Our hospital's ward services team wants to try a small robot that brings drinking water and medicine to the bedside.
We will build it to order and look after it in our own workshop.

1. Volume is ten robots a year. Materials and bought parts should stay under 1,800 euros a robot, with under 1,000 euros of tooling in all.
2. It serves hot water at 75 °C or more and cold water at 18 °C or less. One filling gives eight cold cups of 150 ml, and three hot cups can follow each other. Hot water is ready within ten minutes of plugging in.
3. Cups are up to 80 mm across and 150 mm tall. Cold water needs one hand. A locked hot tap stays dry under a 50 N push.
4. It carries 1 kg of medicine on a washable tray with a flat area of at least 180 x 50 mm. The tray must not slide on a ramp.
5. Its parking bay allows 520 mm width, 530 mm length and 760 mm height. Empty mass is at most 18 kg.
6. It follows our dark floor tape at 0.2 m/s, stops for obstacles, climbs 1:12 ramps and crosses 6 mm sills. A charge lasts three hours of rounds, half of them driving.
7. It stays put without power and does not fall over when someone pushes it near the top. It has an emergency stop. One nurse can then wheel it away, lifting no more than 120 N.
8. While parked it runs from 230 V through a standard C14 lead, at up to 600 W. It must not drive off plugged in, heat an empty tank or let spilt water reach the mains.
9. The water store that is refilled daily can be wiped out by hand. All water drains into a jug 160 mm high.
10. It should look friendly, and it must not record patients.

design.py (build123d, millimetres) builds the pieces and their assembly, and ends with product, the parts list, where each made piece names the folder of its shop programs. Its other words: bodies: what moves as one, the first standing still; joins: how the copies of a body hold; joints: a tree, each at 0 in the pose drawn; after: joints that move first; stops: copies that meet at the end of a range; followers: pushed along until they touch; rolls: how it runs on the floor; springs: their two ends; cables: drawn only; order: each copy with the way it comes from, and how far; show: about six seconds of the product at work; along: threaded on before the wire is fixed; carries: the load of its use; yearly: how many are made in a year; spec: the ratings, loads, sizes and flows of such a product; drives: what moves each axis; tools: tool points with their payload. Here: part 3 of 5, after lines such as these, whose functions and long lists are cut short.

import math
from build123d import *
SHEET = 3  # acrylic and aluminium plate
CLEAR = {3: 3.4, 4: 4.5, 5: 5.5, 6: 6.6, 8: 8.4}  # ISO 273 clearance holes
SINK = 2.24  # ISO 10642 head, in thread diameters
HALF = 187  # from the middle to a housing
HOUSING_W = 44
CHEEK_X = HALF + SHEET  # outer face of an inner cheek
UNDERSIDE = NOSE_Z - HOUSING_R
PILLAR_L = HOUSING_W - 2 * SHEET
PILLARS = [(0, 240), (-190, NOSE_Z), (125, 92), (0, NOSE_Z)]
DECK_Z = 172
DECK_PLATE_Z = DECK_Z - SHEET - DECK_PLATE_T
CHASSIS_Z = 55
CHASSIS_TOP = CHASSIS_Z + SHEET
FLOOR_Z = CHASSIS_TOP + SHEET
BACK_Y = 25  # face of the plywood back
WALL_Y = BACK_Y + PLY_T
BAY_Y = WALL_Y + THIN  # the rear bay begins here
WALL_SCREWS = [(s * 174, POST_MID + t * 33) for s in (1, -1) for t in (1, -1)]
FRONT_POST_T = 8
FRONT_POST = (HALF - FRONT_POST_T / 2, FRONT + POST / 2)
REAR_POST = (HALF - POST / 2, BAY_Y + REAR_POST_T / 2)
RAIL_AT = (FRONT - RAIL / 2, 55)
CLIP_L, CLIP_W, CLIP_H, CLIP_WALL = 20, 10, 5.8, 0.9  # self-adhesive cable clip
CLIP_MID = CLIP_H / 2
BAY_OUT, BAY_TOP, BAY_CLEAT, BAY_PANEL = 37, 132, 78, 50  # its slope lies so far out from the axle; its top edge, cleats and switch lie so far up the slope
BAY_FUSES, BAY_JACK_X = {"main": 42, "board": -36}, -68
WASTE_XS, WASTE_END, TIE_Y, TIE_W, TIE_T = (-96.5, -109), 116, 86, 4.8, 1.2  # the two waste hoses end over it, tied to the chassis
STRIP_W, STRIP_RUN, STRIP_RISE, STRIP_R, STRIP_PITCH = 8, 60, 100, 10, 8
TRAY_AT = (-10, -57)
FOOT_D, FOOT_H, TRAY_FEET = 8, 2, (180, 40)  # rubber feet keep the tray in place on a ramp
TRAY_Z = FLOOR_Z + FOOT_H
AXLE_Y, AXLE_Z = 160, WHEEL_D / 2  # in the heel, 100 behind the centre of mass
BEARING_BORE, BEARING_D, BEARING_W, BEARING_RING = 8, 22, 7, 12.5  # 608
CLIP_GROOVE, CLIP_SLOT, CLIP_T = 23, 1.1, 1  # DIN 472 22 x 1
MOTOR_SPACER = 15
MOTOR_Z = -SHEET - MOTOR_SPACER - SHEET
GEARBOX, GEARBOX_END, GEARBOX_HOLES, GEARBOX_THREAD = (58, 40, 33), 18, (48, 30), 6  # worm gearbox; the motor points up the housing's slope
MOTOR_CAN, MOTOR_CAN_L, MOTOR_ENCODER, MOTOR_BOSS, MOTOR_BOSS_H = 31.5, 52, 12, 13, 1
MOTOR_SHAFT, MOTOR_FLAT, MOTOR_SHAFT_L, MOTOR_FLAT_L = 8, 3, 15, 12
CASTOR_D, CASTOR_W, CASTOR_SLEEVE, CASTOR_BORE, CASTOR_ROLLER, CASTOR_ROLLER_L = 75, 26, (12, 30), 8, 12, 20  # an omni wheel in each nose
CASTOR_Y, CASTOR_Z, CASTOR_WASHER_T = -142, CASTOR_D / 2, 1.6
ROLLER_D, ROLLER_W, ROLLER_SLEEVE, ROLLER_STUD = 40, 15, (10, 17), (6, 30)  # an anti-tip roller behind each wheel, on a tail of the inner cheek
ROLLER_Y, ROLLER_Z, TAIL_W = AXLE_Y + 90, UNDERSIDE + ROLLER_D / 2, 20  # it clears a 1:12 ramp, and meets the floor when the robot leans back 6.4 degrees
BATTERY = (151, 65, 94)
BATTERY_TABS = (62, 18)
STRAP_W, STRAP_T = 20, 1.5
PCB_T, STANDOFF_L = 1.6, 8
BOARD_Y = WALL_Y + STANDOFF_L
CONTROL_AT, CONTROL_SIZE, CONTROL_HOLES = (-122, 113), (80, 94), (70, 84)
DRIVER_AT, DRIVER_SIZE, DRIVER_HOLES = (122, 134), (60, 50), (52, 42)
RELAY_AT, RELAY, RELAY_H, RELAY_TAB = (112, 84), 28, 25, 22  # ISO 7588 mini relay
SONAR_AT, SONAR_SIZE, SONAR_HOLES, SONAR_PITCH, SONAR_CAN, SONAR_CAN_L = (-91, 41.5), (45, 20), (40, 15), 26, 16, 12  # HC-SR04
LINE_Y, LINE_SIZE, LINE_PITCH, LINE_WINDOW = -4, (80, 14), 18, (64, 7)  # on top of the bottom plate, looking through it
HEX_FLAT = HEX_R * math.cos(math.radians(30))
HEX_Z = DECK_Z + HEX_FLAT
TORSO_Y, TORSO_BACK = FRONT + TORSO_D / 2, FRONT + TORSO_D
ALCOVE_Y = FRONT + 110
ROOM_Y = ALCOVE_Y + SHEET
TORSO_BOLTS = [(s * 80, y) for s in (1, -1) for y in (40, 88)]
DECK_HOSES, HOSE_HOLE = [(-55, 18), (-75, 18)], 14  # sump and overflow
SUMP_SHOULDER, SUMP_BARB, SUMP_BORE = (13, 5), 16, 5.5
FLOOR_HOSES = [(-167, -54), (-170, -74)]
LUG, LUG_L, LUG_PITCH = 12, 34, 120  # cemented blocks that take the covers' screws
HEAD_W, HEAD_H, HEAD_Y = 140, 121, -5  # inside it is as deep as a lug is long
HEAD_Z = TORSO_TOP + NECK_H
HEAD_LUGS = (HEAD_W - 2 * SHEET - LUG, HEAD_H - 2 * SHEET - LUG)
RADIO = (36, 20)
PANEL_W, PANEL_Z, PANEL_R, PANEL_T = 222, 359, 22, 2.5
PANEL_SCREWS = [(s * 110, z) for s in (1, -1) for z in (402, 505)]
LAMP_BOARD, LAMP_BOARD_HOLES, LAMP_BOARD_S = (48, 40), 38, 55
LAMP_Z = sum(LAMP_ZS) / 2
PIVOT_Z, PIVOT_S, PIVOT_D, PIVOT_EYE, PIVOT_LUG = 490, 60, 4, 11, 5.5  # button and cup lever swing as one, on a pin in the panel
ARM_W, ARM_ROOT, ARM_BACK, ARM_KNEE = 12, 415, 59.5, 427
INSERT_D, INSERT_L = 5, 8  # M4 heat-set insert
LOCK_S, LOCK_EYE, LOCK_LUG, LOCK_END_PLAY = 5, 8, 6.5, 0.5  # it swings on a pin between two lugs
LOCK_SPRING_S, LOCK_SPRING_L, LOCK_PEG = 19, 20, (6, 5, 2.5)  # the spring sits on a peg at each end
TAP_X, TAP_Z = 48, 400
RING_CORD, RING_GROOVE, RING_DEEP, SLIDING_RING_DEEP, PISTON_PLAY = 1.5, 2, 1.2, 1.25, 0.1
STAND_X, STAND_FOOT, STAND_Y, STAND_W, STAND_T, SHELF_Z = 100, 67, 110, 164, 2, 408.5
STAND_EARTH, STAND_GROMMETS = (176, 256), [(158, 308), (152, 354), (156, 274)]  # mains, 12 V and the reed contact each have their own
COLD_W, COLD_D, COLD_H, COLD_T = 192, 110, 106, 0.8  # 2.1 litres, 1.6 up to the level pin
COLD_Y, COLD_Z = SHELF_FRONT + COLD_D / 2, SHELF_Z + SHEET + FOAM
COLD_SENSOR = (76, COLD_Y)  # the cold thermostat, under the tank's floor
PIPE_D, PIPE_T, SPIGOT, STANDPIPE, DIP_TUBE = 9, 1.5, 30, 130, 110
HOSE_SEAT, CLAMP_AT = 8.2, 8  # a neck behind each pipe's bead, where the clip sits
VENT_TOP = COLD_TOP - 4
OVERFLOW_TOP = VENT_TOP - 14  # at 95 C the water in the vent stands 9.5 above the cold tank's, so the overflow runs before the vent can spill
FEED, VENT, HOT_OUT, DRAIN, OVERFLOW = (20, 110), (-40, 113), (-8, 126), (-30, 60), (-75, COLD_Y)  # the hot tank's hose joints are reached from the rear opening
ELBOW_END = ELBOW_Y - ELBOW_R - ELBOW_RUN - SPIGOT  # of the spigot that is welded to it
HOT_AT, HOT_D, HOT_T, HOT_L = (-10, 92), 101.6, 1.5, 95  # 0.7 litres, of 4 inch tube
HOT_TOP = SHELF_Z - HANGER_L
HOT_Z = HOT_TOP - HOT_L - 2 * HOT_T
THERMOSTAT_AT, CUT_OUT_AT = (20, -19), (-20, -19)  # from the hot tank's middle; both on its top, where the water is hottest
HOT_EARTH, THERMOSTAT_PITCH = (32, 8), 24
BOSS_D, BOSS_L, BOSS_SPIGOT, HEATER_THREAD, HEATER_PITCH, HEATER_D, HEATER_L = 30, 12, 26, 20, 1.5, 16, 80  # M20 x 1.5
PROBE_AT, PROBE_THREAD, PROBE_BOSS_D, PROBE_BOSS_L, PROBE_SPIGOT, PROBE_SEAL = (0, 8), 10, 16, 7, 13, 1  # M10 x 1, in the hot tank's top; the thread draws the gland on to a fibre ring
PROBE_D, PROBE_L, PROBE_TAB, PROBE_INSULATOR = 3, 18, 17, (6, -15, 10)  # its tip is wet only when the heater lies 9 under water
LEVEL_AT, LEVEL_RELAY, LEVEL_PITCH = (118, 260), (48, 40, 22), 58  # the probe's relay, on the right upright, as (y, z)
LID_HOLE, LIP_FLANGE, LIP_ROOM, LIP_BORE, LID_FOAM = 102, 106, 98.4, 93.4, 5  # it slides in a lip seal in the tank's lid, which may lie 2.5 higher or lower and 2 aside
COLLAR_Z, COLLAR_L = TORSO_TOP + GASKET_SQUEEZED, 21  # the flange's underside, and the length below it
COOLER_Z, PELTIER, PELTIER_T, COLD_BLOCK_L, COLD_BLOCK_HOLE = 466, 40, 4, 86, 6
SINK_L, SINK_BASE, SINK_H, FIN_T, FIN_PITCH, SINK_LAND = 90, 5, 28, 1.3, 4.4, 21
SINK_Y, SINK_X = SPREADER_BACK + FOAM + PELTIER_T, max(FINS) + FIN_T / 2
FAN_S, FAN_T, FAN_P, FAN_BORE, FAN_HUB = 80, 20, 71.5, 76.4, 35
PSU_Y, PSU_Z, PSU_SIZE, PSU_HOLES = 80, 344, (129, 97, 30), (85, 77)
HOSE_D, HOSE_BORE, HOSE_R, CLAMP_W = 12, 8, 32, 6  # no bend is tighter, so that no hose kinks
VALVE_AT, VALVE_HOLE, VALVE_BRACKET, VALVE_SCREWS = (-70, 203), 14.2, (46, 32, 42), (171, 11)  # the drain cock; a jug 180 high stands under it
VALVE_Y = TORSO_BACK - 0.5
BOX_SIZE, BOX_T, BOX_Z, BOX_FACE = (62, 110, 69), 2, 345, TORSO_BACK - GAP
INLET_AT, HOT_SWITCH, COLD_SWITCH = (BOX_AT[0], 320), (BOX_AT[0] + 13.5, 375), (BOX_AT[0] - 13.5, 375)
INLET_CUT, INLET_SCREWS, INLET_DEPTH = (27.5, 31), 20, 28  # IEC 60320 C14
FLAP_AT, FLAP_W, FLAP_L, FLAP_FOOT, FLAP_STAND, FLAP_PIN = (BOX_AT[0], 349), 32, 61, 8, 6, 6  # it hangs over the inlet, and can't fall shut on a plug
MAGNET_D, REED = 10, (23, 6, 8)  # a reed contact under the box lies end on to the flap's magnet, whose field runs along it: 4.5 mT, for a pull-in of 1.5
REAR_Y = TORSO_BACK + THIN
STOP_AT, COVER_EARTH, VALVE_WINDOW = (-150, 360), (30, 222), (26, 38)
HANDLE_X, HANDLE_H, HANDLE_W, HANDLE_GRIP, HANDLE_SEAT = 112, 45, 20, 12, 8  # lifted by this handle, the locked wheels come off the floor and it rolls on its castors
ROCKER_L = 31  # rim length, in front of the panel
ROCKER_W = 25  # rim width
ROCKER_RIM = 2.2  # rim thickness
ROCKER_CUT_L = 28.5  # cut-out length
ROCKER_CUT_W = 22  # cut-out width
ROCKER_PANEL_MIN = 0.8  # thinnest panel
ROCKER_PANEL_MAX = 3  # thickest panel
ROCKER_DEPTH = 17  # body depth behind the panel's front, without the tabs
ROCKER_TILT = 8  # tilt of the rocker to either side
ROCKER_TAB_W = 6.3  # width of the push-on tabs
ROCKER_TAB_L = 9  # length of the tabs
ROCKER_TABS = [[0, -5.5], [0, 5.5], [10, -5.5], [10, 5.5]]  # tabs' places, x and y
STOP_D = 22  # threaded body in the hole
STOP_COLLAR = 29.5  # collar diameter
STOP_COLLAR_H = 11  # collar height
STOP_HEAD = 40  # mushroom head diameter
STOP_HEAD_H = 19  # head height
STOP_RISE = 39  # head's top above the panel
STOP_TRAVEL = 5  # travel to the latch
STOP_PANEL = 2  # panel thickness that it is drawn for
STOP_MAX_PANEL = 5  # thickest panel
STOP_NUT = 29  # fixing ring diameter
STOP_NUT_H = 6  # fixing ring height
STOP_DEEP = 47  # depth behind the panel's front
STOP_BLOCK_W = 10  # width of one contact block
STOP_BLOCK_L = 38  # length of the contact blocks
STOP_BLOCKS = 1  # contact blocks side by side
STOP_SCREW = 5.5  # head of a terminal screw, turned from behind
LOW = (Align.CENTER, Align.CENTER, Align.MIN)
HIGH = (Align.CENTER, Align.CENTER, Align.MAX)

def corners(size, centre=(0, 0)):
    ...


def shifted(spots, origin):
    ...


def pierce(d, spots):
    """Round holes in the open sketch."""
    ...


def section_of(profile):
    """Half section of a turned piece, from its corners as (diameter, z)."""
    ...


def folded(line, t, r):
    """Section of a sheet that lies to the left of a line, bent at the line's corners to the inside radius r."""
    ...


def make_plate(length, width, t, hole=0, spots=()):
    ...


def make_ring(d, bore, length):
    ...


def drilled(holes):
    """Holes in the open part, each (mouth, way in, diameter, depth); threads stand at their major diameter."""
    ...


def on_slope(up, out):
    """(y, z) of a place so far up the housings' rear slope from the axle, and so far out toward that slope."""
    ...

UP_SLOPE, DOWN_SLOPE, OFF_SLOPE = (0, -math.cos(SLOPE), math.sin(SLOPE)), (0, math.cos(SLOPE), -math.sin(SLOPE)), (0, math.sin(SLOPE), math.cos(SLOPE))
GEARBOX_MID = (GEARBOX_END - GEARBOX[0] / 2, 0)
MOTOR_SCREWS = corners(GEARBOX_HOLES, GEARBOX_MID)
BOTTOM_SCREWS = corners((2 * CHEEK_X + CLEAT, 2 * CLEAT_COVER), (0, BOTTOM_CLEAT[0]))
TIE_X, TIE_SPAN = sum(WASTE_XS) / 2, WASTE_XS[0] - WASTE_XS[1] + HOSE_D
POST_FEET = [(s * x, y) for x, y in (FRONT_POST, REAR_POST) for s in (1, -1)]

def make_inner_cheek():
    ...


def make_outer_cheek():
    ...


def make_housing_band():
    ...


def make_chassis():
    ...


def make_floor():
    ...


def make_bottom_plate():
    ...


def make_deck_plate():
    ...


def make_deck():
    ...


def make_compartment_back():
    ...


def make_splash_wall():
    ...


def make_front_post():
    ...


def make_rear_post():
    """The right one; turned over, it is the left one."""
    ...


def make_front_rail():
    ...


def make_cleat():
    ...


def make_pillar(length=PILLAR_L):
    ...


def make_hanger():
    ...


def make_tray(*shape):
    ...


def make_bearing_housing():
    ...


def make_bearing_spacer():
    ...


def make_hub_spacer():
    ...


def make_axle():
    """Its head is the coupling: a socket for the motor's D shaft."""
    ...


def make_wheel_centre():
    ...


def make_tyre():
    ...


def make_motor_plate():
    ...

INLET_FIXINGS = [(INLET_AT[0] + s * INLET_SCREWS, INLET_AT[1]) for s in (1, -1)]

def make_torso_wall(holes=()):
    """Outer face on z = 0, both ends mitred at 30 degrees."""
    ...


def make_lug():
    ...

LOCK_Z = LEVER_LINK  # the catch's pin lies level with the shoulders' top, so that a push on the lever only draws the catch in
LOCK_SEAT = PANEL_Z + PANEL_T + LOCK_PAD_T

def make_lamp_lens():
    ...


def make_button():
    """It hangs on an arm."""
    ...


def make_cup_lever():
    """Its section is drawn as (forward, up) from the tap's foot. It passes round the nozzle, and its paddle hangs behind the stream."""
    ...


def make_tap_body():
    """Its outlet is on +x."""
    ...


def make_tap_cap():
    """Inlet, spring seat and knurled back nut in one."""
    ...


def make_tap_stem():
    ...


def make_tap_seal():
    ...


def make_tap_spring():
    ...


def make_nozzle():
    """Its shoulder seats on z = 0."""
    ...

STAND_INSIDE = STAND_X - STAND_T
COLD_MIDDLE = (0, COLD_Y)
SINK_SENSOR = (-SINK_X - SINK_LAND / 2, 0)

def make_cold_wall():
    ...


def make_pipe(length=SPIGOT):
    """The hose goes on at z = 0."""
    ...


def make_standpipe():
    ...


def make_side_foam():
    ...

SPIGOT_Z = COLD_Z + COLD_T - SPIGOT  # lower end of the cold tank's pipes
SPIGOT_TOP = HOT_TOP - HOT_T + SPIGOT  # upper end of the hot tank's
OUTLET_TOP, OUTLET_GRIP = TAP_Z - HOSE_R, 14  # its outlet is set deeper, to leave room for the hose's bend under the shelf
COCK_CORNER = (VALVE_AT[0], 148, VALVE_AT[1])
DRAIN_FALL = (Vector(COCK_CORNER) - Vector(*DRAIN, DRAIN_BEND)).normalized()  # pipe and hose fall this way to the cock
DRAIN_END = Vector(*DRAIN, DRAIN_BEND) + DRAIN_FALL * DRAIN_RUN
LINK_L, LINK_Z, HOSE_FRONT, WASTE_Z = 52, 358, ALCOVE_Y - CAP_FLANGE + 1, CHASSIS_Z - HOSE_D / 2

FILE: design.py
VALVE_BARB, VALVE_THREAD, VALVE_BODY, VALVE_PLUG, VALVE_SPOUT, VALVE_BORE = (-30, -12), 14, (20, 30), (10, 11), (10, 24, 17), 6
# A hose runs from corner to corner, and rounds each at its radius
HOT_HOSE = [(*HOT_OUT, OUTLET_TOP - OUTLET_GRIP), (*HOT_OUT, TAP_Z), (-TAP_X, 52, TAP_Z), (-TAP_X, HOSE_FRONT, TAP_Z)], [HOSE_R, 40]
DRAIN_HOSE = [tuple(DRAIN_END - DRAIN_FALL * 19), COCK_CORNER, (VALVE_AT[0], VALVE_Y + VALVE_BARB[1] - 1, VALVE_AT[1])], [HOSE_R]
SUMP_HOSE = [(*DECK_HOSES[0], DECK_Z - SUMP_SHOULDER[1] - 1), (*DECK_HOSES[0], 128), (-99, 2, 112), (-146, -34, 97), (*FLOOR_HOSES[0], 76), (*FLOOR_HOSES[0], 27),
             (-137, 6, 27), (WASTE_XS[0], 56, WASTE_Z), (WASTE_XS[0], WASTE_END, WASTE_Z)], [HOSE_R, 90, 90, HOSE_R, HOSE_R, 60, 40]
OVERFLOW_HOSE = [(*OVERFLOW, OVERFLOW_TOP - STANDPIPE + 20), (*OVERFLOW, 350), (*DECK_HOSES[1], 232), (*DECK_HOSES[1], 148), (-116, -8, 134), (-154, -52, 107), (*FLOOR_HOSES[1], 80),
                 (*FLOOR_HOSES[1], 20), (-166, 6, 20), (WASTE_XS[1], 62, WASTE_Z), (WASTE_XS[1], WASTE_END, WASTE_Z)], [120, 120, HOSE_R, 120, 120, 36, HOSE_R, 50, 36]


def bends(points, radii):
    """Where a line through the points enters, passes and leaves each rounded corner."""
    points, out = [Vector(p) for p in points], []
    for a, b, c, r in zip(points, points[1:], points[2:], radii):
        before, after = (b - a).normalized(), (c - b).normalized()
        half = math.radians(before.get_angle(after)) / 2
        out.append((b - before * r * math.tan(half), b + (after - before).normalized() * r * (1 / math.cos(half) - 1), b + after * r * math.tan(half)))
    return out


def make_hose(points, radii):
    points = [Vector(p) - Vector(points[0]) for p in points]
    with BuildPart() as hose:
        with BuildLine() as path:
            last = points[0]
            for enter, middle, leave in bends(points, radii):
                Line(last, enter)
                ThreePointArc(enter, middle, leave)
                last = leave
            Line(last, points[-1])
        with BuildSketch(Plane((0, 0, 0), z_dir=points[1])):
            Circle(HOSE_D / 2)
            Circle(HOSE_BORE / 2, mode=Mode.SUBTRACT)
        sweep(path=path.wire())
    return hose.part


def make_insert():
    with BuildPart() as insert:
        Cylinder(INSERT_D / 2, INSERT_L, align=HIGH)
        Cylinder(2, INSERT_L, align=HIGH, mode=Mode.SUBTRACT)
    return insert.part


def hose_length(points, radii):
    stations = [Vector(points[0]), *(p for bend in bends(points, radii) for p in bend), Vector(points[-1])]
    return round(sum((b - a).length for a, b in zip(stations, stations[1:])) / 5) * 5


def make_hose_tie():
    """Round both waste hoses and a web of the chassis."""
    with BuildPart() as tie:
        with BuildSketch():
            Rectangle(TIE_SPAN + 2 * TIE_T, HOSE_D + SHEET + 2 * TIE_T)
            fillet(vertices().group_by(Axis.Y)[0], HOSE_D / 2 + TIE_T)
        extrude(amount=TIE_W / 2, both=True)
        with BuildSketch():
            Rectangle(TIE_SPAN, HOSE_D + SHEET)
            fillet(vertices().group_by(Axis.Y)[0], HOSE_D / 2)
        extrude(amount=TIE_W / 2, both=True, mode=Mode.SUBTRACT)
    return tie.part


def make_duckbill():
    """Its stub goes into the hose; its lips are drawn a little open"""
    with BuildPart() as valve:
        revolve(section_of([(VALVE_BORE, -14), (HOSE_BORE - 0.2, -14), (PIPE_D, -10), (HOSE_SEAT, -9), (HOSE_SEAT, 0), (HOSE_D - 1, 0), (HOSE_D - 1, 2), (HOSE_BORE, 2), (3, 12), (1, 12), (VALVE_BORE, 2)]), Axis.Z)
    return valve.part


def make_valve_body():
    """Its shoulder seats on z = 0, and its spout points to -y."""
    (tail, root), (d, length), (plug_d, plug_z), (spout_d, spout_z, spout_l) = VALVE_BARB, VALVE_BODY, VALVE_PLUG, VALVE_SPOUT
    with BuildPart() as body:
        revolve(section_of([(VALVE_BORE, tail), (HOSE_BORE - 0.2, tail), (PIPE_D, tail + 5), (HOSE_SEAT, tail + 6), (HOSE_SEAT, root), (VALVE_THREAD, root), (VALVE_THREAD, 0),
                            (d, 0), (d, length - 2), (d - 4, length), (0, length), (0, spout_z + VALVE_BORE / 2 + 0.5), (VALVE_BORE, spout_z + VALVE_BORE / 2 + 0.5)]), Axis.Z)
        with Locations(Plane((0, -VALVE_BORE, spout_z), z_dir=(0, -1, 0))):
            Cylinder(spout_d / 2, spout_l - VALVE_BORE, align=LOW)
        drilled([((0, 0, spout_z), (0, -1, 0), VALVE_BORE - 0.5, spout_l), ((0, d / 2, plug_z), (0, -1, 0), plug_d + 0.04, d / 2 + VALVE_BORE)])
    return body.part


def make_valve_plug():
    """Shut as drawn; a coin in its slot opens it."""
    plug_d, plug_z = VALVE_PLUG
    with BuildPart() as plug:
        with Locations(Plane((0, -VALVE_BORE, plug_z), z_dir=(0, 1, 0))):
            Cylinder(plug_d / 2, VALVE_BORE + VALVE_BODY[0] / 2 + 4, align=LOW)
        drilled([((-plug_d, 0, plug_z), (1, 0, 0), VALVE_BORE - 0.5, 2 * plug_d)])
        with Locations((0, VALVE_BODY[0] / 2 + 4, plug_z)):
            Box(plug_d, 6, 2.4, mode=Mode.SUBTRACT)
    return plug.part


def make_dowel(d, length):  # ISO 2338
    with BuildPart() as pin:
        Cylinder(d / 2, length, align=LOW)
        chamfer(pin.edges().filter_by(GeomType.CIRCLE), d / 10)
    return pin.part


def make_lip_seal():
    """Its groove grips the lid below z = 0. The lip's free bore is 89; it is drawn as the collar spreads it"""
    with BuildPart() as seal:
        revolve(section_of([(LIP_BORE, 0.5), (LIP_BORE, 2.5), (LID_HOLE - 2, 2.5), (LIP_FLANGE, 1.5), (LIP_FLANGE, 0), (LID_HOLE, 0), (LID_HOLE, -COLD_T),
                            (LID_HOLE + 1.6, -COLD_T), (LID_HOLE - 0.5, -COLD_T - 2), (LIP_ROOM, -COLD_T - 2), (LIP_ROOM, 0.5)]), Axis.Z)
    return seal.part


def make_hose_clamp():
    with BuildPart() as clamp:
        with BuildSketch():
            Circle(HOSE_D / 2 + 0.5)
            with Locations((HOSE_D / 2 + 2, 2), (HOSE_D / 2 + 2, -2)):
                Rectangle(6, 0.7)  # the ears that open it
            Circle(HOSE_D / 2 - 0.2, mode=Mode.SUBTRACT)
        extrude(amount=CLAMP_W / 2, both=True)
    return clamp.part


def socket_in(d, top):
    """The hexagon socket of a screw, in the open part."""
    with BuildSketch(Plane.XY.offset(top)) as hexagon:
        RegularPolygon(0.31 * d, 6, major_radius=False)
    extrude(hexagon.sketch, amount=-0.35 * d, mode=Mode.SUBTRACT)


def shank(d, length):
    return [(d, 0), (d, 0.12 * d - length), (0.76 * d, -length), (0, -length)]


def make_button_screw(d, length):  # ISO 7380
    with BuildPart() as screw:
        revolve(section_of([(0, 0.55 * d), (0.8 * d, 0.55 * d), (1.72 * d, 0.22 * d), (1.9 * d, 0.08 * d), (1.9 * d, 0), *shank(d, length)]), Axis.Z)
        socket_in(d, 0.55 * d)
    return screw.part


def make_cap_screw(d, length):  # ISO 4762
    head = 1.5 * d + 1
    with BuildPart() as screw:
        revolve(section_of([(0, d), (0.9 * head, d), (head, 0.9 * d), (head, 0), *shank(d, length)]), Axis.Z)
        socket_in(d, d)
    return screw.part


def make_sunk_screw(d, length):  # ISO 10642
    with BuildPart() as screw:
        revolve(section_of([(0, 0), (SINK * d, 0), (d, -0.62 * d), *shank(d, length)[1:]]), Axis.Z)
        socket_in(d, 0)
    return screw.part


def make_set_screw(d, length):  # ISO 4026
    with BuildPart() as screw:
        revolve(section_of([(0, 0), *shank(d, length)]), Axis.Z)
        socket_in(0.8 * d, 0)
    return screw.part


def make_tapping_screw(d, length):
    with BuildPart() as screw:
        revolve(section_of([(0, 0.83 * d), (1.25 * d, 0.83 * d), (1.9 * d, 0.48 * d), (1.9 * d, 0), (d, 0), (d, 0.8 * d - length), (0.2 * d, -length), (0, -length)]), Axis.Z)
    return screw.part


NUTS = {3: (5.5, 2.4), 4: (7, 3.2), 6: (10, 5.2)}  # ISO 4032: across flats, height


def make_nut(d, flats=0, height=0):
    with BuildPart() as nut:
        with BuildSketch():
            RegularPolygon((flats or NUTS[d][0]) / 2, 6, major_radius=False)
            Circle(d / 2, mode=Mode.SUBTRACT)
        extrude(amount=height or NUTS[d][1])
    return nut.part


def make_lock_nut(d):  # ISO 10511
    flats, height = NUTS[d]
    with BuildPart() as nut:
        add(make_nut(d))
        revolve(section_of([(d, height), (0.95 * flats, height), (0.8 * flats, d + 1), (d, d + 1)]), Axis.Z)
    return nut.part


def make_clinch_nut(d, shank_d, body_d):
    with BuildPart() as nut:
        revolve(section_of([(d, -0.9), (shank_d, -0.9), (shank_d, 0), (body_d, 0), (body_d, 2), (d, 2)]), Axis.Z)
    return nut.part


STUD_FLANGE = 0.8


def make_weld_stud(d, length):  # ISO 13918 PT
    with BuildPart() as stud:
        Cylinder(d / 2, length, align=LOW)
        Cylinder(d / 2 + 0.75, STUD_FLANGE, align=LOW)
    return stud.part


def make_o_ring(bore, cord=RING_CORD):
    with BuildPart() as ring:
        Torus((bore + cord) / 2, cord / 2)
    return ring.part


def make_grommet(hole, bore, t):
    """Quick-fit: a flange on one side, and a tapered lip that is pushed through."""
    flange, lip = hole + 4, hole + 1.6
    with BuildPart() as grommet:
        revolve(section_of([(bore, 1.5), (flange, 1.5), (flange, 0), (hole, 0), (hole, -t), (lip, -t), (hole - 0.5, -t - 2), (bore, -t - 2)]), Axis.Z)
    return grommet.part


def make_foot():
    with BuildPart() as foot:
        revolve(section_of([(0, 0), (FOOT_D, 0), (0.84 * FOOT_D, -FOOT_H), (0, -FOOT_H)]), Axis.Z)
    return foot.part


def make_cable_clip():
    """Its pad lies on z = 0, and the cables run along y under its tongue."""
    with BuildPart() as clip:
        Box(CLIP_L, CLIP_W, CLIP_H, align=LOW)
        with Locations((0, 0, CLIP_MID)):
            Box(CLIP_L - 2 * CLIP_WALL, CLIP_W, CLIP_H - 2 * CLIP_WALL, mode=Mode.SUBTRACT)
        with Locations((CLIP_L / 2, 0, CLIP_WALL)):
            Box(2 * CLIP_WALL, CLIP_W, 1, align=LOW, mode=Mode.SUBTRACT)  # the tongue's free end
    return clip.part


def make_circlip():
    with BuildPart() as clip:
        with BuildSketch():
            Circle(CLIP_GROOVE / 2)
            with Locations((0, -0.5)):
                Circle(CLIP_GROOVE / 2 - 2, mode=Mode.SUBTRACT)
            with Locations((-4.2, -8.4), (4.2, -8.4)):
                Circle(2)
                Circle(1, mode=Mode.SUBTRACT)
            Rectangle(5, CLIP_GROOVE, align=(Align.CENTER, Align.MAX), mode=Mode.SUBTRACT)
        extrude(amount=CLIP_T)
    return clip.part


MOTOR_BACK, MOTOR_MID = GEARBOX_END - GEARBOX[0] - MOTOR_CAN_L, -GEARBOX[2] / 2
MOTOR_PLUG = (MOTOR_BACK - 7, MOTOR_MID - MOTOR_CAN / 2)


def make_gear_motor():
    with BuildPart() as motor:
        with BuildSketch():
            with Locations(GEARBOX_MID):
                RectangleRounded(*GEARBOX[:2], 3)
        extrude(amount=-GEARBOX[2])
        with Locations(Plane((MOTOR_BACK, 0, MOTOR_MID), z_dir=(-1, 0, 0))):
            Cylinder(MOTOR_CAN / 2, MOTOR_CAN_L, align=HIGH)
            Cylinder(7, MOTOR_ENCODER, align=LOW)  # the encoder's magnet
            with Locations((0, 0, 2.5)):
                Cylinder(MOTOR_CAN / 2 - 0.5, PCB_T, align=LOW)  # its board
        with Locations((MOTOR_PLUG[0], 0, MOTOR_PLUG[1])):
            Box(6, 15, 7, align=LOW)  # six-way plug: motor and encoder
        Cylinder(MOTOR_BOSS / 2, MOTOR_BOSS_H, align=LOW)
        Cylinder(MOTOR_SHAFT / 2 + 0.03, GEARBOX[2], mode=Mode.SUBTRACT)
        drilled([((x, y, 0), (0, 0, -1), 4, GEARBOX_THREAD) for x, y in MOTOR_SCREWS])
    return motor.part


def make_motor_shaft():
    with BuildPart() as shaft:
        with Locations((0, 0, MOTOR_SHAFT_L)):
            Cylinder(MOTOR_SHAFT / 2, MOTOR_SHAFT_L - MOTOR_MID - 0.1, align=HIGH)
        chamfer(shaft.edges().group_by(Axis.Z)[-1], 0.5)
        with Locations((MOTOR_FLAT, 0, MOTOR_SHAFT_L)):
            Box(MOTOR_SHAFT, MOTOR_SHAFT, MOTOR_FLAT_L, align=(Align.MIN, Align.CENTER, Align.MAX), mode=Mode.SUBTRACT)
    return shaft.part


def make_castor_wheel():
    """Two rows of six barrel rollers, which let it slide sideways; they are drawn fast to the hub"""
    radius, half = CASTOR_D / 2, CASTOR_ROLLER_L / 2
    pitch = radius - CASTOR_ROLLER / 2
    end = math.sqrt(radius ** 2 - half ** 2)
    with BuildPart() as roller:
        with BuildSketch():
            with BuildLine():
                ThreePointArc((end, -half), (radius, 0), (end, half))
                Polyline((end, half), (pitch, half), (pitch, -half), (end, -half))
            make_face()
        revolve(axis=Axis((pitch, 0, 0), (0, 1, 0)))
    with BuildPart() as wheel:
        Cylinder(pitch - 2, CASTOR_W - 8)
        Cylinder(BEARING_D / 2 + 2, CASTOR_W)
        for row in (0, 1):
            with Locations((0, 0, (row - 0.5) * (CASTOR_W - CASTOR_ROLLER))):
                with PolarLocations(0, 6, start_angle=30 * row):
                    add(roller.part)
        Cylinder(CASTOR_SLEEVE[0] / 2 + 0.05, CASTOR_W, mode=Mode.SUBTRACT)
    return wheel.part


def make_roller():
    with BuildPart() as roller:
        Cylinder(ROLLER_D / 2, ROLLER_W)
        fillet(roller.edges().filter_by(GeomType.CIRCLE), 3)
        Cylinder(ROLLER_SLEEVE[0] / 2 + 0.05, ROLLER_W, mode=Mode.SUBTRACT)
    return roller.part


def make_handle():
    """Its feet stand on z = 0."""
    with BuildPart() as handle:
        with BuildSketch(Plane.XZ):
            RectangleRounded(2 * HANDLE_X + HANDLE_W, 2 * HANDLE_H, HANDLE_W)
            RectangleRounded(2 * HANDLE_X - HANDLE_W, 2 * (HANDLE_H - HANDLE_GRIP), HANDLE_GRIP, mode=Mode.SUBTRACT)
        extrude(amount=HANDLE_W / 2, both=True)
        fillet(handle.edges().group_by(Axis.Y)[0] + handle.edges().group_by(Axis.Y)[-1], 3)
        split(bisect_by=Plane.XY)
        with Locations((HANDLE_X, 0, HANDLE_H), (-HANDLE_X, 0, HANDLE_H)):
            CounterBoreHole(CLEAR[6] / 2, 5.5, HANDLE_H - HANDLE_SEAT)
    return handle.part


def make_battery():
    with BuildPart() as battery:
        Box(*BATTERY, align=LOW)
        fillet(battery.edges().filter_by(Axis.Z), 3)
        with Locations(*[(BATTERY_TABS[0], s * BATTERY_TABS[1], BATTERY[2]) for s in (1, -1)]):
            Box(6, 8, 4, align=LOW)
            with Locations((5, 0, 3.5)):
                Box(10, 6.3, 0.8)  # F2 tab
    return battery.part


def make_battery_strap():
    tall = BATTERY[2] + SHEET
    with BuildPart() as strap:
        with BuildSketch():
            RectangleRounded(BATTERY[1] + 2 * STRAP_T, tall + 2 * STRAP_T, STRAP_T)
            Rectangle(BATTERY[1], tall, mode=Mode.SUBTRACT)
        extrude(amount=STRAP_W / 2, both=True)
    return strap.part


DRIVER_TERMINALS = {"left": (20, -8), "right": (-20, -8), "power": (0, -19), "signal": (0, -6)}


def make_motor_driver():
    with BuildPart() as driver:
        add(make_plate(*DRIVER_SIZE, PCB_T, 3.2, corners(DRIVER_HOLES)))
        with Locations((0, 14, PCB_T)):  # heat sink
            Box(36, 18, 4, align=LOW)
            with GridLocations(5.7, 0, 7, 1):
                Box(1.5, 18, 22, align=LOW)
        with Locations(*[(*DRIVER_TERMINALS[k], PCB_T) for k in ("left", "right", "power")]):
            Box(11, 9, 10, align=LOW)
        with Locations((*DRIVER_TERMINALS["signal"], PCB_T)):
            Box(16, 5, 10, align=LOW)
        with Locations((-11, 0.5, PCB_T), (11, 0.5, PCB_T)):
            Cylinder(3.5, 11, align=LOW)
    return driver.part


RELAY_PINS = {"30": (0, 9), "87": (0, -9), "coil": (9, 0)}


def make_relay():
    with BuildPart() as relay:
        Box(RELAY, RELAY, RELAY_H, align=LOW)
        with BuildSketch():
            SlotCenterPoint((0, 0), (RELAY_TAB, 0), 14, mode=Mode.ADD)
            with Locations((-RELAY / 2, 0)):
                Rectangle(RELAY * 2, RELAY, align=(Align.MAX, Align.CENTER), mode=Mode.SUBTRACT)
            pierce(CLEAR[4], [(RELAY_TAB, 0)])
        extrude(amount=2)
        with Locations(*[(u, v, RELAY_H) for u, v in (*RELAY_PINS.values(), (-9, 0))]):
            Box(6.3, 0.8, 11, align=LOW)
    return relay.part


def make_sonar_board():
    with BuildPart() as board:
        add(make_plate(*SONAR_SIZE, PCB_T, 2.3, corners(SONAR_HOLES)))
        with Locations((0, 6, 0)):
            Box(10.2, 2.6, 9, align=HIGH)  # four pins and their plug
    return board.part


def make_sonar_can():
    with BuildPart() as can:
        Cylinder(SONAR_CAN / 2, SONAR_CAN_L, align=LOW)
        fillet(can.edges().group_by(Axis.Z)[-1], 0.6)
        drilled([((0, 0, SONAR_CAN_L), (0, 0, -1), SONAR_CAN - 4, 3)])
        Cone(5, 2, SONAR_CAN_L - 1, align=LOW)
    return can.part


def make_sonar_crystal():
    with BuildPart() as crystal:
        with BuildSketch():
            SlotOverall(10, 4)
        extrude(amount=3.5)
    return crystal.part


def make_line_sensor():
    with BuildPart() as bar:
        Box(*LINE_SIZE, PCB_T, align=LOW)
        with Locations((0, 0, PCB_T)):
            with GridLocations(LINE_PITCH, 0, 4, 1):
                Box(6.4, 4.9, SHEET - 0.2, align=LOW)
    return bar.part


def make_light_strip():
    """It lies along the floor to -x, and turns up the post."""
    with BuildPart() as strip:
        extrude(folded([(-STRIP_RUN, 0), (0, 0), (0, STRIP_RISE)], 0.8, STRIP_R), amount=STRIP_W / 2, dir=(0, 0, 1), both=True)
        with Locations(*[(-x, 1.4) for x in range(16, STRIP_RUN, STRIP_PITCH)]):
            Box(3.5, 1.4, 2.8)
        with Locations(*[(-1.4, y) for y in range(16, STRIP_RISE, STRIP_PITCH)]):
            Box(1.4, 3.5, 2.8)
    return strip.part


def make_radio():
    with BuildPart() as radio:
        Box(*RADIO, PCB_T, align=LOW)
        with Locations((4, 0, PCB_T)):
            Box(16, 14, 3, align=LOW)
        with Locations((-14, 0, PCB_T)):
            Box(5, 11, 8, align=LOW)
    return radio.part


def make_rocker_housing():
    with BuildPart() as housing:
        with Locations((0, 0, ROCKER_RIM / 2)):
            Box(ROCKER_L, ROCKER_W, ROCKER_RIM)
        fillet(housing.edges().filter_by(Axis.Z), 1)
        chamfer(housing.faces().sort_by(Axis.Z)[-1].edges(), 0.5)
        with Locations((0, 0, -ROCKER_DEPTH / 2)):
            Box(ROCKER_CUT_L - 0.3, ROCKER_CUT_W - 0.3, ROCKER_DEPTH)
        with BuildSketch(Plane.XZ):  # snap wedges at both ends; their slopes take every panel thickness
            end = ROCKER_CUT_L / 2 - 0.2
            Polygon((end, -ROCKER_PANEL_MIN), (end + 0.75, -ROCKER_PANEL_MAX - 0.4), (end, -ROCKER_DEPTH * 0.65), align=None)
            mirror(about=Plane.YZ)
        extrude(amount=ROCKER_CUT_W * 0.22, both=True)
        with Locations((0, 0, -2.5 - ROCKER_L / 10)):  # well for the rocker
            Box(ROCKER_CUT_L - 2.3, ROCKER_CUT_W - 1.7, ROCKER_L, align=(Align.CENTER, Align.CENTER, Align.MIN), mode=Mode.SUBTRACT)
        with Locations(Location((0, 0, ROCKER_RIM / 2), (90, 0, 0))):
            Cylinder(0.65, ROCKER_CUT_W - 0.8, mode=Mode.SUBTRACT)  # the rocker's pivots snap in here
        with Locations(*[(x, y, -ROCKER_DEPTH - ROCKER_TAB_L / 2) for x, y in ROCKER_TABS]):
            Box(0.8, ROCKER_TAB_W, ROCKER_TAB_L)
        with Locations(*[Location((x, y, -ROCKER_DEPTH - ROCKER_TAB_L * 0.6), (0, 90, 0)) for x, y in ROCKER_TABS]):
            Cylinder(ROCKER_TAB_W / 7, 2, mode=Mode.SUBTRACT)
    return housing.part


def make_rocker_rocker():
    r, slope = ROCKER_CUT_L / 2 - 1.3, math.tan(math.radians(ROCKER_TILT))
    top = ROCKER_RIM / 2 + 0.3  # height of the V's bottom above the pivot
    with BuildPart() as level:
        with BuildSketch(Plane.XZ):
            Circle(r)
            Polygon((0, top), (r, top + r * slope), (r, -2), (-r, -2), (-r, top + r * slope), align=None, mode=Mode.INTERSECT)
        extrude(amount=ROCKER_CUT_W / 2 - 1, both=True)
        with Locations(Location((0, 0, 0), (90, 0, 0))):
            Cylinder(0.6, ROCKER_CUT_W - 0.9)
        with BuildSketch(Plane(Location((0.55 * r, 0, top + 0.55 * r * slope), (0, -ROCKER_TILT, 0)))):
            Rectangle(r * 0.4, 0.6)  # I: on
        extrude(amount=-0.2, mode=Mode.SUBTRACT)
        with BuildSketch(Plane(Location((-0.55 * r, 0, top + 0.55 * r * slope), (0, ROCKER_TILT, 0)))):
            Circle(r * 0.2)  # O: off
            Circle(r * 0.2 - 0.5, mode=Mode.SUBTRACT)
        extrude(amount=-0.2, mode=Mode.SUBTRACT)
    with BuildPart() as rocker:
        with Locations(Location((0, 0, ROCKER_RIM / 2), (0, -ROCKER_TILT, 0))):
            add(level.part)
    return rocker.part


FUSE_DEPTH = 36


def make_fuse_holder():
    with BuildPart() as holder:
        revolve(section_of([(0, 9), (12, 9), (12, 3), (15, 3), (15, 0), (12, 0), (12, -10), (10, -10), (10, 6 - FUSE_DEPTH), (0, 6 - FUSE_DEPTH)]), Axis.Z)
        with Locations((0, 3, 6 - FUSE_DEPTH), (0, -3, 6 - FUSE_DEPTH)):
            Box(4.8, 0.8, 6, align=HIGH)
    return holder.part


def make_jack():
    with BuildPart() as jack:
        revolve(section_of([(5.7, 2), (10, 2), (10, 0), (8, 0), (8, -8), (6.5, -8), (6.5, -13), (0, -13), (0, 1), (2, 1), (2, -7), (5.7, -7)]), Axis.Z)
    return jack.part


INLET_TABS = {"live": (7, -8), "neutral": (-7, 2), "earth": (0, 7)}


def make_inlet():
    with BuildPart() as inlet:
        with BuildSketch():
            RectangleRounded(31, 35, 2)
            SlotCenterToCenter(2 * INLET_SCREWS, 10)
            pierce(CLEAR[3], shifted(INLET_FIXINGS, INLET_AT))
        extrude(amount=3)
        Box(INLET_CUT[0] - 0.4, INLET_CUT[1] - 0.4, INLET_DEPTH - 8, align=HIGH)
        with BuildSketch(Plane.XY.offset(3)):
            with Locations((0, 5)):
                Polygon((-12.3, -8.3), (12.3, -8.3), (12.3, 3.3), (7.3, 8.3), (-7.3, 8.3), (-12.3, 3.3), align=None)
        extrude(amount=-16.5, mode=Mode.SUBTRACT)
        with Locations((-7, 3, -14), (7, 3, -14), (0, 7, -14)):
            Box(2, 4, 15.5, align=LOW)
        with Locations((0, -10, 3)):
            Box(24, 8, 1.6)  # fuse drawer
        with Locations(*[(u, v, -INLET_DEPTH) for u, v in INLET_TABS.values()]):
            Box(0.8, 4.8, 8, align=LOW)
    return inlet.part


def make_stop_body():
    with BuildPart() as body:
        Cylinder(STOP_COLLAR / 2, STOP_COLLAR_H, align=(Align.CENTER, Align.CENTER, Align.MIN))
        fillet(body.edges().group_by(Axis.Z)[-1], 1.2)
        Cylinder(STOP_D / 2, STOP_MAX_PANEL + STOP_NUT_H + 2, rotation=(180, 0, 0), align=(Align.CENTER, Align.CENTER, Align.MIN))
        with Locations((0, 0, STOP_COLLAR_H)):
            Cylinder(0.41 * STOP_D + 0.15, 2 * STOP_TRAVEL + 2, mode=Mode.SUBTRACT)  # the head's stem slides here
    return body.part


def make_stop_head():
    with BuildPart() as head:
        with Locations((0, 0, STOP_RISE - STOP_HEAD_H / 2)):
            Cylinder(STOP_HEAD / 2, STOP_HEAD_H)
        fillet(head.edges().group_by(Axis.Z)[-1], 0.5 * STOP_HEAD_H)
        fillet(head.edges().group_by(Axis.Z)[0], 1.5)
        with Locations((0, 0, STOP_COLLAR_H - 0.8)):
            Cylinder(0.41 * STOP_D, STOP_RISE - STOP_COLLAR_H - 2, align=(Align.CENTER, Align.CENTER, Align.MIN))
        with BuildSketch(Plane.XY.offset(STOP_RISE)):  # arrows that show the way to turn
            for a in (0, 120, 240):
                SlotArc(CenterArc((0, 0), 0.19 * STOP_HEAD, a, 60), 0.035 * STOP_HEAD)
                with Locations(Location((0.19 * STOP_HEAD * math.cos(math.radians(a)), 0.19 * STOP_HEAD * math.sin(math.radians(a)), 0), (0, 0, a + 30))):
                    RegularPolygon(0.07 * STOP_HEAD, 3)
        extrude(amount=-0.7, mode=Mode.SUBTRACT)
    return head.part


def make_stop_nut():
    with BuildPart() as nut:
        with Locations((0, 0, -STOP_PANEL - STOP_NUT_H / 2)):
            Cylinder(STOP_NUT / 2, STOP_NUT_H)
            with PolarLocations(STOP_NUT / 2, 12):
                Cylinder(0.05 * STOP_NUT, STOP_NUT_H, mode=Mode.SUBTRACT)
            Cylinder(STOP_D / 2, STOP_NUT_H, mode=Mode.SUBTRACT)
    return nut.part

def make_stop_contacts():
    top = -STOP_MAX_PANEL - STOP_NUT_H - 2
    with BuildPart() as contacts:
        with Locations((0, 0, top - 3)):
            Box(STOP_COLLAR, STOP_COLLAR, 6)  # coupling on the body's end
        fillet(contacts.edges().filter_by(Axis.Z), 2)
        with Locations((0, 0, (top - 6 - STOP_DEEP) / 2)):
            with GridLocations(STOP_BLOCK_W, 0, STOP_BLOCKS, 1):
                Box(STOP_BLOCK_W - 0.3, STOP_BLOCK_L, STOP_DEEP + top - 6)
        with GridLocations(STOP_BLOCK_W, STOP_BLOCK_L, STOP_BLOCKS, 2):
            with Locations((0, 0, 8 - STOP_DEEP)):
                Box(4.5, 12, 4.5, mode=Mode.SUBTRACT)  # the wire goes in at the block's end
        with GridLocations(STOP_BLOCK_W, STOP_BLOCK_L - 10, STOP_BLOCKS, 2):
            with Locations((0, 0, -STOP_DEEP)):
                Cylinder(STOP_SCREW / 2 + 0.5, 6, mode=Mode.SUBTRACT)
            with Locations((0, 0, 2.2 - STOP_DEEP)):
                Cylinder(STOP_SCREW / 2, 2.4)  # terminal screw, sunk
            with Locations((0, 0, 1 - STOP_DEEP)):
                Box(STOP_SCREW, 1, 1.6, mode=Mode.SUBTRACT)
    return contacts.part


def make_fan_frame():
    with BuildPart() as frame:
        with BuildSketch(Plane.XY, Plane.XY.offset(FAN_T - 4)):
            RectangleRounded(FAN_S, FAN_S, 3.5)
            pierce(4.3, corners((FAN_P, FAN_P)))
        extrude(amount=4)
        Cylinder(FAN_S / 2 - 0.2, FAN_T, align=LOW)
        Cylinder(FAN_BORE / 2, FAN_T, align=LOW, mode=Mode.SUBTRACT)
        Cylinder(FAN_HUB / 2, 3, align=LOW)
        Box(FAN_S - 2, 4, 3, align=LOW)
        Box(4, FAN_S - 2, 3, align=LOW)
    return frame.part


def make_fan_rotor():
    with BuildPart() as rotor:
        with Locations((0, 0, 3.4)):
            Cylinder(FAN_HUB / 2, FAN_T - 4, align=LOW)
        with Locations((0, 0, FAN_T / 2 + 1.4)):
            with PolarLocations(25.5, 7):
                Box(20, 17, 1, rotation=(50, 0, 0))
    return rotor.part


PSU_TERMINALS = {name: (56, -40.75 + 9.5 * k, 19.5) for k, name in enumerate(("live", "neutral", "earth", "minus", "minus 2", "plus", "plus 2"))}


def make_power_supply():
    length, width, height = PSU_SIZE
    with BuildPart() as supply:
        Box(length, width, 1.5, align=LOW)
        with Locations((-8.5, 0, 0)):
            Box(length - 17, width, height, align=LOW)
        with Locations((55, -12.25, 0)):
            Box(15, 68, 17, align=LOW)
            with GridLocations(0, 9.5, 1, 8):
                Box(15, 1.5, 25, align=LOW)
        with Locations(*PSU_TERMINALS.values()):
            Cylinder(3.3, 2.5, align=HIGH)
        with Locations((-8.5, 0, height)):
            with GridLocations(0, 8, 1, 10):
                Box(90, 3, 2, mode=Mode.SUBTRACT)  # vents
        drilled([((x, y, 0), (0, 0, 1), 3, 4) for x, y in corners(PSU_HOLES)])
    return supply.part


HEATER_TABS = 26


def make_heater():
    """Its collar seats on z = 0; the rod points to -z."""
    with BuildPart() as heater:
        revolve(section_of([(HEATER_THREAD, 0), (HEATER_THREAD, -12), (HEATER_D, -12), (HEATER_D, -HEATER_L - 12), (0, -HEATER_L - 12), (0, 17), (18, 17), (18, 2), (28, 2), (28, 0)]), Axis.Z)
        with BuildSketch(Plane.XY.offset(2)):
            RegularPolygon(12, 6, major_radius=False)
        extrude(amount=8)
        with Locations((5, 0, 17), (-5, 0, 17)):
            Box(0.8, 6.3, HEATER_TABS - 17, align=LOW)
    return heater.part


def make_probe_gland():
    """Its collar seats on z = 0."""
    with BuildPart() as gland:
        revolve(section_of([(0, 1), (14, 1), (14, 0), (PROBE_THREAD, 0), (PROBE_THREAD, -8), (0, -8)]), Axis.Z)
        with BuildSketch(Plane.XY.offset(1)):
            RegularPolygon(6, 6, major_radius=False)
        extrude(amount=5)
        Cylinder(PROBE_INSULATOR[0] / 2, PROBE_L, mode=Mode.SUBTRACT)
    return gland.part


def make_probe_insulator():
    d, low, high = PROBE_INSULATOR
    with BuildPart() as insulator:
        revolve(section_of([(PROBE_D, low), (d, low), (d, high), (PROBE_D, high)]), Axis.Z)
    return insulator.part


def make_level_probe():
    with BuildPart() as probe:
        with Locations((0, 0, -PROBE_L)):
            Cylinder(PROBE_D / 2, PROBE_L + PROBE_INSULATOR[2] + 1, align=LOW)
        with Locations((0, 0, PROBE_TAB)):
            Box(4.8, 0.8, PROBE_TAB - PROBE_INSULATOR[2], align=HIGH)
    return probe.part


LEVEL_TABS = {"live": (-18, -12), "heater": (-18, 0), "neutral": (-18, 12), "lamp plus": (18, -13.5), "lamp minus": (18, -4.5), "probe": (18, 4.5), "tank": (18, 13.5)}
LEVEL_TAB_L, LEVEL_EAR = 8, 2


def make_level_relay():
    with BuildPart() as relay:
        Box(*LEVEL_RELAY, align=LOW)
        with BuildSketch():
            SlotCenterToCenter(LEVEL_PITCH, 10)
            pierce(CLEAR[3], [(s * LEVEL_PITCH / 2, 0) for s in (1, -1)])
        extrude(amount=LEVEL_EAR)
        with Locations(*[(u, v, LEVEL_RELAY[2]) for u, v in LEVEL_TABS.values()]):
            Box(4.8, 0.8, LEVEL_TAB_L, align=LOW)
    return relay.part


THERMOSTAT_TABS, THERMOSTAT_EAR = (6, 20), 0.6


def make_thermostat(reset=False):
    with BuildPart() as thermostat:
        Cylinder(8.5, 1.5, align=LOW)
        Cylinder(7.5, 11, align=LOW)
        with BuildSketch(Plane.XY.offset(STUD_FLANGE)):
            SlotCenterToCenter(THERMOSTAT_PITCH, 8)
            pierce(CLEAR[3], [(s * THERMOSTAT_PITCH / 2, 0) for s in (1, -1)])
        extrude(amount=THERMOSTAT_EAR)
        with Locations(*[(0, s * THERMOSTAT_TABS[0], THERMOSTAT_TABS[1]) for s in (1, -1)]):
            Box(6.3, 0.8, 9, align=HIGH)
        if reset:
            Cylinder(1.8, 16, align=LOW)
    return thermostat.part


BOOT_WALL, BOOT_HOLE = 1.5, 4.4


def make_boot(grip, low, high, holes):
    """A silicone cap over a part's terminals; its leads leave through holes in its crown."""
    with BuildPart() as boot:
        revolve(section_of([(grip, low), (grip + 2 * BOOT_WALL, low), (grip + 2 * BOOT_WALL, high + BOOT_WALL), (0, high + BOOT_WALL), (0, high), (grip, high)]), Axis.Z)
        drilled([((x, y, high), (0, 0, 1), BOOT_HOLE, BOOT_WALL) for x, y in holes])
    return boot.part


TAG_T, TOOTHED_T = 0.8, 0.5


def make_toothed_washer():  # DIN 6797 A, pressed flat
    with BuildPart() as washer:
        with BuildSketch():
            Circle(4)
            pierce(4.3, [(0, 0)])
            with PolarLocations(4, 8):
                Rectangle(1.8, 1.2, mode=Mode.SUBTRACT)
        extrude(amount=TOOTHED_T)
    return washer.part


def make_earth_tag(bore):
    with BuildPart() as tag:
        with BuildSketch():
            Circle(4)
            Rectangle(14, 4, align=(Align.MIN, Align.CENTER))
            Circle(bore / 2, mode=Mode.SUBTRACT)
        extrude(amount=TAG_T)
        with Locations((11, 0, 0)):
            Box(6, 4, 3.6, align=LOW)  # crimp barrel
    return tag.part


# ---------------------------------------------------------------- places

UP, DOWN, RIGHT, LEFT, BACK, FORE = (0, 0, 1), (0, 0, -1), (1, 0, 0), (-1, 0, 0), (0, 1, 0), (0, -1, 0)
SIDES = (-1, 1)  # left first


def at(x, y, z, way=UP, along=None):
    """A piece's origin there, its z pointing that way and its x along."""
    return Location(Plane((x, y, z), x_dir=along or (BACK if way[0] else RIGHT), z_dir=way))


def side_on(x):
    """For what is drawn as (y, z)."""
    return at(x, 0, 0, RIGHT)


def from_behind(x, y, z):
    return at(x, y, z, BACK, LEFT)


def on_bay_cover(x, up):
    return at(x, *on_slope(up, BAY_OUT), OFF_SLOPE, UP_SLOPE)


def spot(place, *point):
    return tuple((place * Pos(*point)).position)


def round_hexagon(angle):
    return Pos(0, 0, HEX_Z) * Rot(0, angle, 0)


WALL_PLACE = Pos(0, TORSO_Y, -HEX_FLAT)
WHEELS = [at(s * CHEEK_X, AXLE_Y, AXLE_Z, (s, 0, 0)) for s in SIDES]
HUBS = [at(s * CHEEK_X, AXLE_Y, AXLE_Z, (s, 0, 0), DOWN_SLOPE) for s in SIDES]
MOTORS = [h * Pos(0, 0, MOTOR_Z) for h in HUBS]
CASTORS = [at(s * CHEEK_X, CASTOR_Y, CASTOR_Z, (s, 0, 0)) for s in SIDES]
ROLLERS = [at(s * CHEEK_X, ROLLER_Y, ROLLER_Z, (s, 0, 0)) for s in SIDES]
TAPS = [at(s * TAP_X, ALCOVE_Y, TAP_Z, FORE) for s in SIDES]
PIVOT_Y, PIVOT_L = ALCOVE_Y - PIVOT_S, ARM_W + 1 + 2 * PIVOT_LUG
PANEL = at(0, ALCOVE_Y, PANEL_Z, FORE)
LOCK, LOCK_SPRING = at(-TAP_X, ALCOVE_Y - LOCK_S, LOCK_Z, FORE), at(0, ALCOVE_Y - LOCK_SPRING_S, LOCK_SEAT)
LAMPS = at(0, ALCOVE_Y - LAMP_BOARD_S, LAMP_Z, FORE)
SONAR = at(0, SONAR_AT[0], SONAR_AT[1], FORE)
LINE_TOP = UNDERSIDE + SHEET + PCB_T
CONTROL = from_behind(CONTROL_AT[0], BOARD_Y, CONTROL_AT[1])
DRIVER = from_behind(DRIVER_AT[0], BOARD_Y, DRIVER_AT[1])
RELAY_PLACE = at(RELAY_AT[0], BAY_Y, RELAY_AT[1], BACK)
SWITCHES = [on_bay_cover(0, BAY_PANEL), *(at(x, BOX_FACE, z, BACK, UP) for x, z in (HOT_SWITCH, COLD_SWITCH))]
FUSES, JACK = {name: on_bay_cover(x, BAY_PANEL) for name, x in BAY_FUSES.items()}, on_bay_cover(BAY_JACK_X, BAY_PANEL)
STOP, INLET, FLAP = from_behind(STOP_AT[0], REAR_Y, STOP_AT[1]), from_behind(INLET_AT[0], BOX_FACE, INLET_AT[1]), from_behind(FLAP_AT[0], BOX_FACE + FLAP_STAND, FLAP_AT[1])
REED_PLACE = at(FLAP_AT[0], BOX_FACE - BOX_T - REED[0] / 2, BOX_Z - BOX_SIZE[1] / 2, DOWN, BACK)
VALVE = from_behind(VALVE_AT[0], VALVE_Y, VALVE_AT[1])
HEAT_SINK = from_behind(0, SINK_Y, COOLER_Z)
FAN, SINK_CUT_OUT = HEAT_SINK * Pos(0, 0, SINK_H), HEAT_SINK * at(*SINK_SENSOR, SINK_BASE, UP, BACK)
PSU = at(STAND_X, PSU_Y, PSU_Z, RIGHT)
WASHER_T, LARGE_WASHER_T = 0.8, 1  # M4: ISO 7089 and ISO 7093
HEATER_SEAL = 1.5
HEATER = at(*HOT_AT, HOT_Z - BOSS_L - HEATER_SEAL, DOWN)
PROBE_BOSS = Pos(*HOT_AT) * at(*PROBE_AT, HOT_TOP)
PROBE, LEVEL = PROBE_BOSS * Pos(0, 0, PROBE_BOSS_L + PROBE_SEAL), at(STAND_INSIDE, *LEVEL_AT, LEFT, UP)
THERMOSTAT, CUT_OUT, EARTH_STUD = (Pos(*HOT_AT) * place for place in (at(*THERMOSTAT_AT, HOT_TOP), at(*CUT_OUT_AT, HOT_TOP), at(*HOT_EARTH, HOT_Z, DOWN, BACK)))
COLD_THERMOSTAT = at(*COLD_SENSOR, COLD_Z, DOWN, BACK)
THERMOSTAT_STUDS = [place * Pos(s * THERMOSTAT_PITCH / 2, 0) for place in (THERMOSTAT, CUT_OUT, COLD_THERMOSTAT) for s in SIDES]
TAGS = [EARTH_STUD * Pos(0, 0, STUD_FLANGE), at(STAND_INSIDE, *STAND_EARTH, LEFT, DOWN), at(COVER_EARTH[0], TORSO_BACK, COVER_EARTH[1], FORE, DOWN)]
FACE_Y, HEAD_MID = HEAD_Y - LUG_L / 2, HEAD_Z + HEAD_H / 2
RADIO_PLACE = at(0, FACE_Y + LUG_L, HEAD_MID, FORE)
STRIP_X = HALF - FRONT_POST_T
# Where a screw's head bears on acrylic, a wide nylon washer lies under it
BOTTOM_SEATS = [at(x, y, UNDERSIDE, DOWN) for x, y in BOTTOM_SCREWS]
HOUSING_SEATS = [at(s * (HALF + HOUSING_W), y, z, (s, 0, 0)) for s in SIDES for y, z in PILLARS]
HEAD_SEATS = [at(x, FACE_Y + LUG_L + SHEET, z, BACK) for x, z in corners(HEAD_LUGS, (0, HEAD_MID))]
PANEL_SEATS = [at(x, ROOM_Y, z, BACK) for x, z in PANEL_SCREWS]
COLLAR = Pos(*COLD_MIDDLE, COLLAR_Z)
STANDPIPES = [(VENT, VENT_TOP - STANDPIPE), (OVERFLOW, OVERFLOW_TOP - STANDPIPE)]
HOT_PIPES = [(FEED, SPIGOT_TOP), (VENT, SPIGOT_TOP), (HOT_OUT, OUTLET_TOP)]
DRAIN_PIPE = at(*DRAIN_END, tuple(DRAIN_FALL * -1), (DRAIN_FALL.Y, -DRAIN_FALL.X, 0))
CLAMPS = [*(at(s * TAP_X, HOSE_FRONT + 5, TAP_Z, BACK, DOWN) for s in SIDES), at(TAP_X, ELBOW_END + CLAMP_AT, TAP_Z, BACK, DOWN),
          *(at(*p, z - CLAMP_AT, UP, BACK) for p, z in HOT_PIPES), at(*FEED, SPIGOT_Z + CLAMP_AT, UP, BACK), *(at(*p, z + CLAMP_AT, UP, BACK) for p, z in STANDPIPES),
          DRAIN_PIPE * at(0, 0, CLAMP_AT, UP, FORE), at(VALVE_AT[0], VALVE_Y + VALVE_BARB[1] - 6, VALVE_AT[1], BACK, UP), at(*DECK_HOSES[0], DECK_Z - SUMP_SHOULDER[1] - 6, UP, FORE)]

if __name__ == "__main__":
    m3x6, m4x10, m4x12, m5x10 = make_button_screw(3, 6), make_button_screw(4, 10), make_button_screw(4, 12), make_button_screw(5, 10)
    nut3, nut4, washer4, tapping = make_nut(3), make_nut(4), make_ring(9, 4.3, WASHER_T), make_tapping_screw(2.9, 9.5)
    lock3, lock4, clip, foot, soft_washer = make_lock_nut(3), make_lock_nut(4), make_cable_clip(), make_foot(), make_ring(12, 4.3, LARGE_WASHER_T)
    inner_cheek, outer_cheek, band, pillar, cleat = make_inner_cheek(), make_outer_cheek(), make_housing_band(), make_pillar(), make_cleat()
    front_post, rear_post, strip, can, castor = make_front_post(), make_rear_post(), make_light_strip(), make_sonar_can(), make_castor_wheel()
    housing, axle, wheel, tyre, circlip = make_bearing_housing(), make_axle(), make_wheel_centre(), make_tyre(), make_circlip()
    outer_ring, inner_ring = make_ring(BEARING_D, BEARING_RING + 0.1, BEARING_W), make_ring(BEARING_RING, BEARING_BORE, BEARING_W)
    bearing_spacer, hub_spacer, motor_spacer = make_bearing_spacer(), make_hub_spacer(), make_ring(8, 4.3, MOTOR_SPACER)
    motor, motor_shaft, motor_plate, m4x30 = make_gear_motor(), make_motor_shaft(), make_motor_plate(), make_cap_screw(4, 30)
    wall, lug, insert, standoff = make_torso_wall(), make_lug(), make_insert(), make_ring(4.2, 3, STANDOFF_L)
    tap_body, tap_cap, tap_stem, tap_seal, tap_spring = make_tap_body(), make_tap_cap(), make_tap_stem(), make_tap_seal(), make_tap_spring()
    nozzle, lever, button, lens = make_nozzle(), make_cup_lever(), make_button(), make_lamp_lens()
    pipe, standpipe, hanger, cold_wall, side_foam = make_pipe(), make_standpipe(), make_hanger(), make_cold_wall(), make_side_foam()
    link_hose, clamp, tag, thermostat = make_ring(HOSE_D, HOSE_BORE, LINK_L), make_hose_clamp(), make_earth_tag(4.3), make_thermostat()
    rocker_housing, rocker = make_rocker_housing(), make_rocker_rocker()
    assembly = Compound(children=[
        Pos(0, 0, CHASSIS_Z) * make_chassis(),  # Chassis-1
        Pos(0, 0, CHASSIS_TOP) * make_floor(),  # Floor-1
        *[Pos(s * FRONT_POST[0], FRONT_POST[1], CHASSIS_TOP) * front_post for s in SIDES],  # Front post
        at(-REAR_POST[0], REAR_POST[1], DECK_PLATE_Z, DOWN, LEFT) * rear_post,  # Rear post-1
        at(*REAR_POST, CHASSIS_TOP) * rear_post,  # Rear post-2
        *[at(x, y, CHASSIS_Z, DOWN) * m4x12 for x, y in POST_FEET],  # Post screw
        at(0, *RAIL_AT, RIGHT) * make_front_rail(),  # Front rail-1
        *[at(s * CHEEK_X, *RAIL_AT, (s, 0, 0)) * m4x12 for s in SIDES],  # Rail screw
        at(0, BAY_Y, 0, FORE) * make_splash_wall(),  # Splash wall-1
        at(0, WALL_Y, 0, FORE) * make_compartment_back(),  # Compartment back-1
        *[at(x, BACK_Y, z, FORE) * m4x12 for x, z in WALL_SCREWS],  # Back screw
        Pos(0, 0, DECK_PLATE_Z) * make_deck_plate(),  # Deck plate-1
        *[at(x, y, DECK_PLATE_Z, DOWN) * make_clinch_nut(5, 6.4, 8.7) for x, y in TORSO_BOLTS],  # Clinch nut
        *[at(x, y, DECK_Z - SHEET) * make_sunk_screw(4, 12) for x, y in POST_FEET[2:]],  # Deck screw
        Pos(0, 0, DECK_Z - SHEET) * make_deck(),  # Deck-1
        Pos(0, 0, UNDERSIDE) * make_bottom_plate(),  # Bottom plate-1
        *[seat * soft_washer for seat in BOTTOM_SEATS],  # Nylon washer
        *[seat * Pos(0, 0, LARGE_WASHER_T) * m4x12 for seat in BOTTOM_SEATS],  # Bottom screw
        Pos(*TRAY_AT, TRAY_Z) * make_tray(),  # Tray-1
        *[Pos(x, y, TRAY_Z) * foot for x, y in corners(TRAY_FEET, TRAY_AT)],  # Tray foot
        *[at(s * STRIP_X, FRONT_POST[1], FLOOR_Z, (0, -s, 0), (s, 0, 0)) * strip for s in SIDES],  # Light strip
        # side housings
        *[side_on(x) * inner_cheek for x in (-CHEEK_X, HALF)],  # Inner cheek
        *[side_on(x) * outer_cheek for x in (-HALF - HOUSING_W, CHEEK_X + PILLAR_L)],  # Outer cheek
        *[side_on(x) * band for x in (-HALF - HOUSING_W, HALF)],  # Housing band
        *[at(s * CHEEK_X, y, z, (s, 0, 0)) * pillar for s in SIDES for y, z in PILLARS],  # Pillar
        *[at(s * HALF, y, z, (-s, 0, 0)) * m4x10 for s in SIDES for y, z in PILLARS],  # Pillar screw
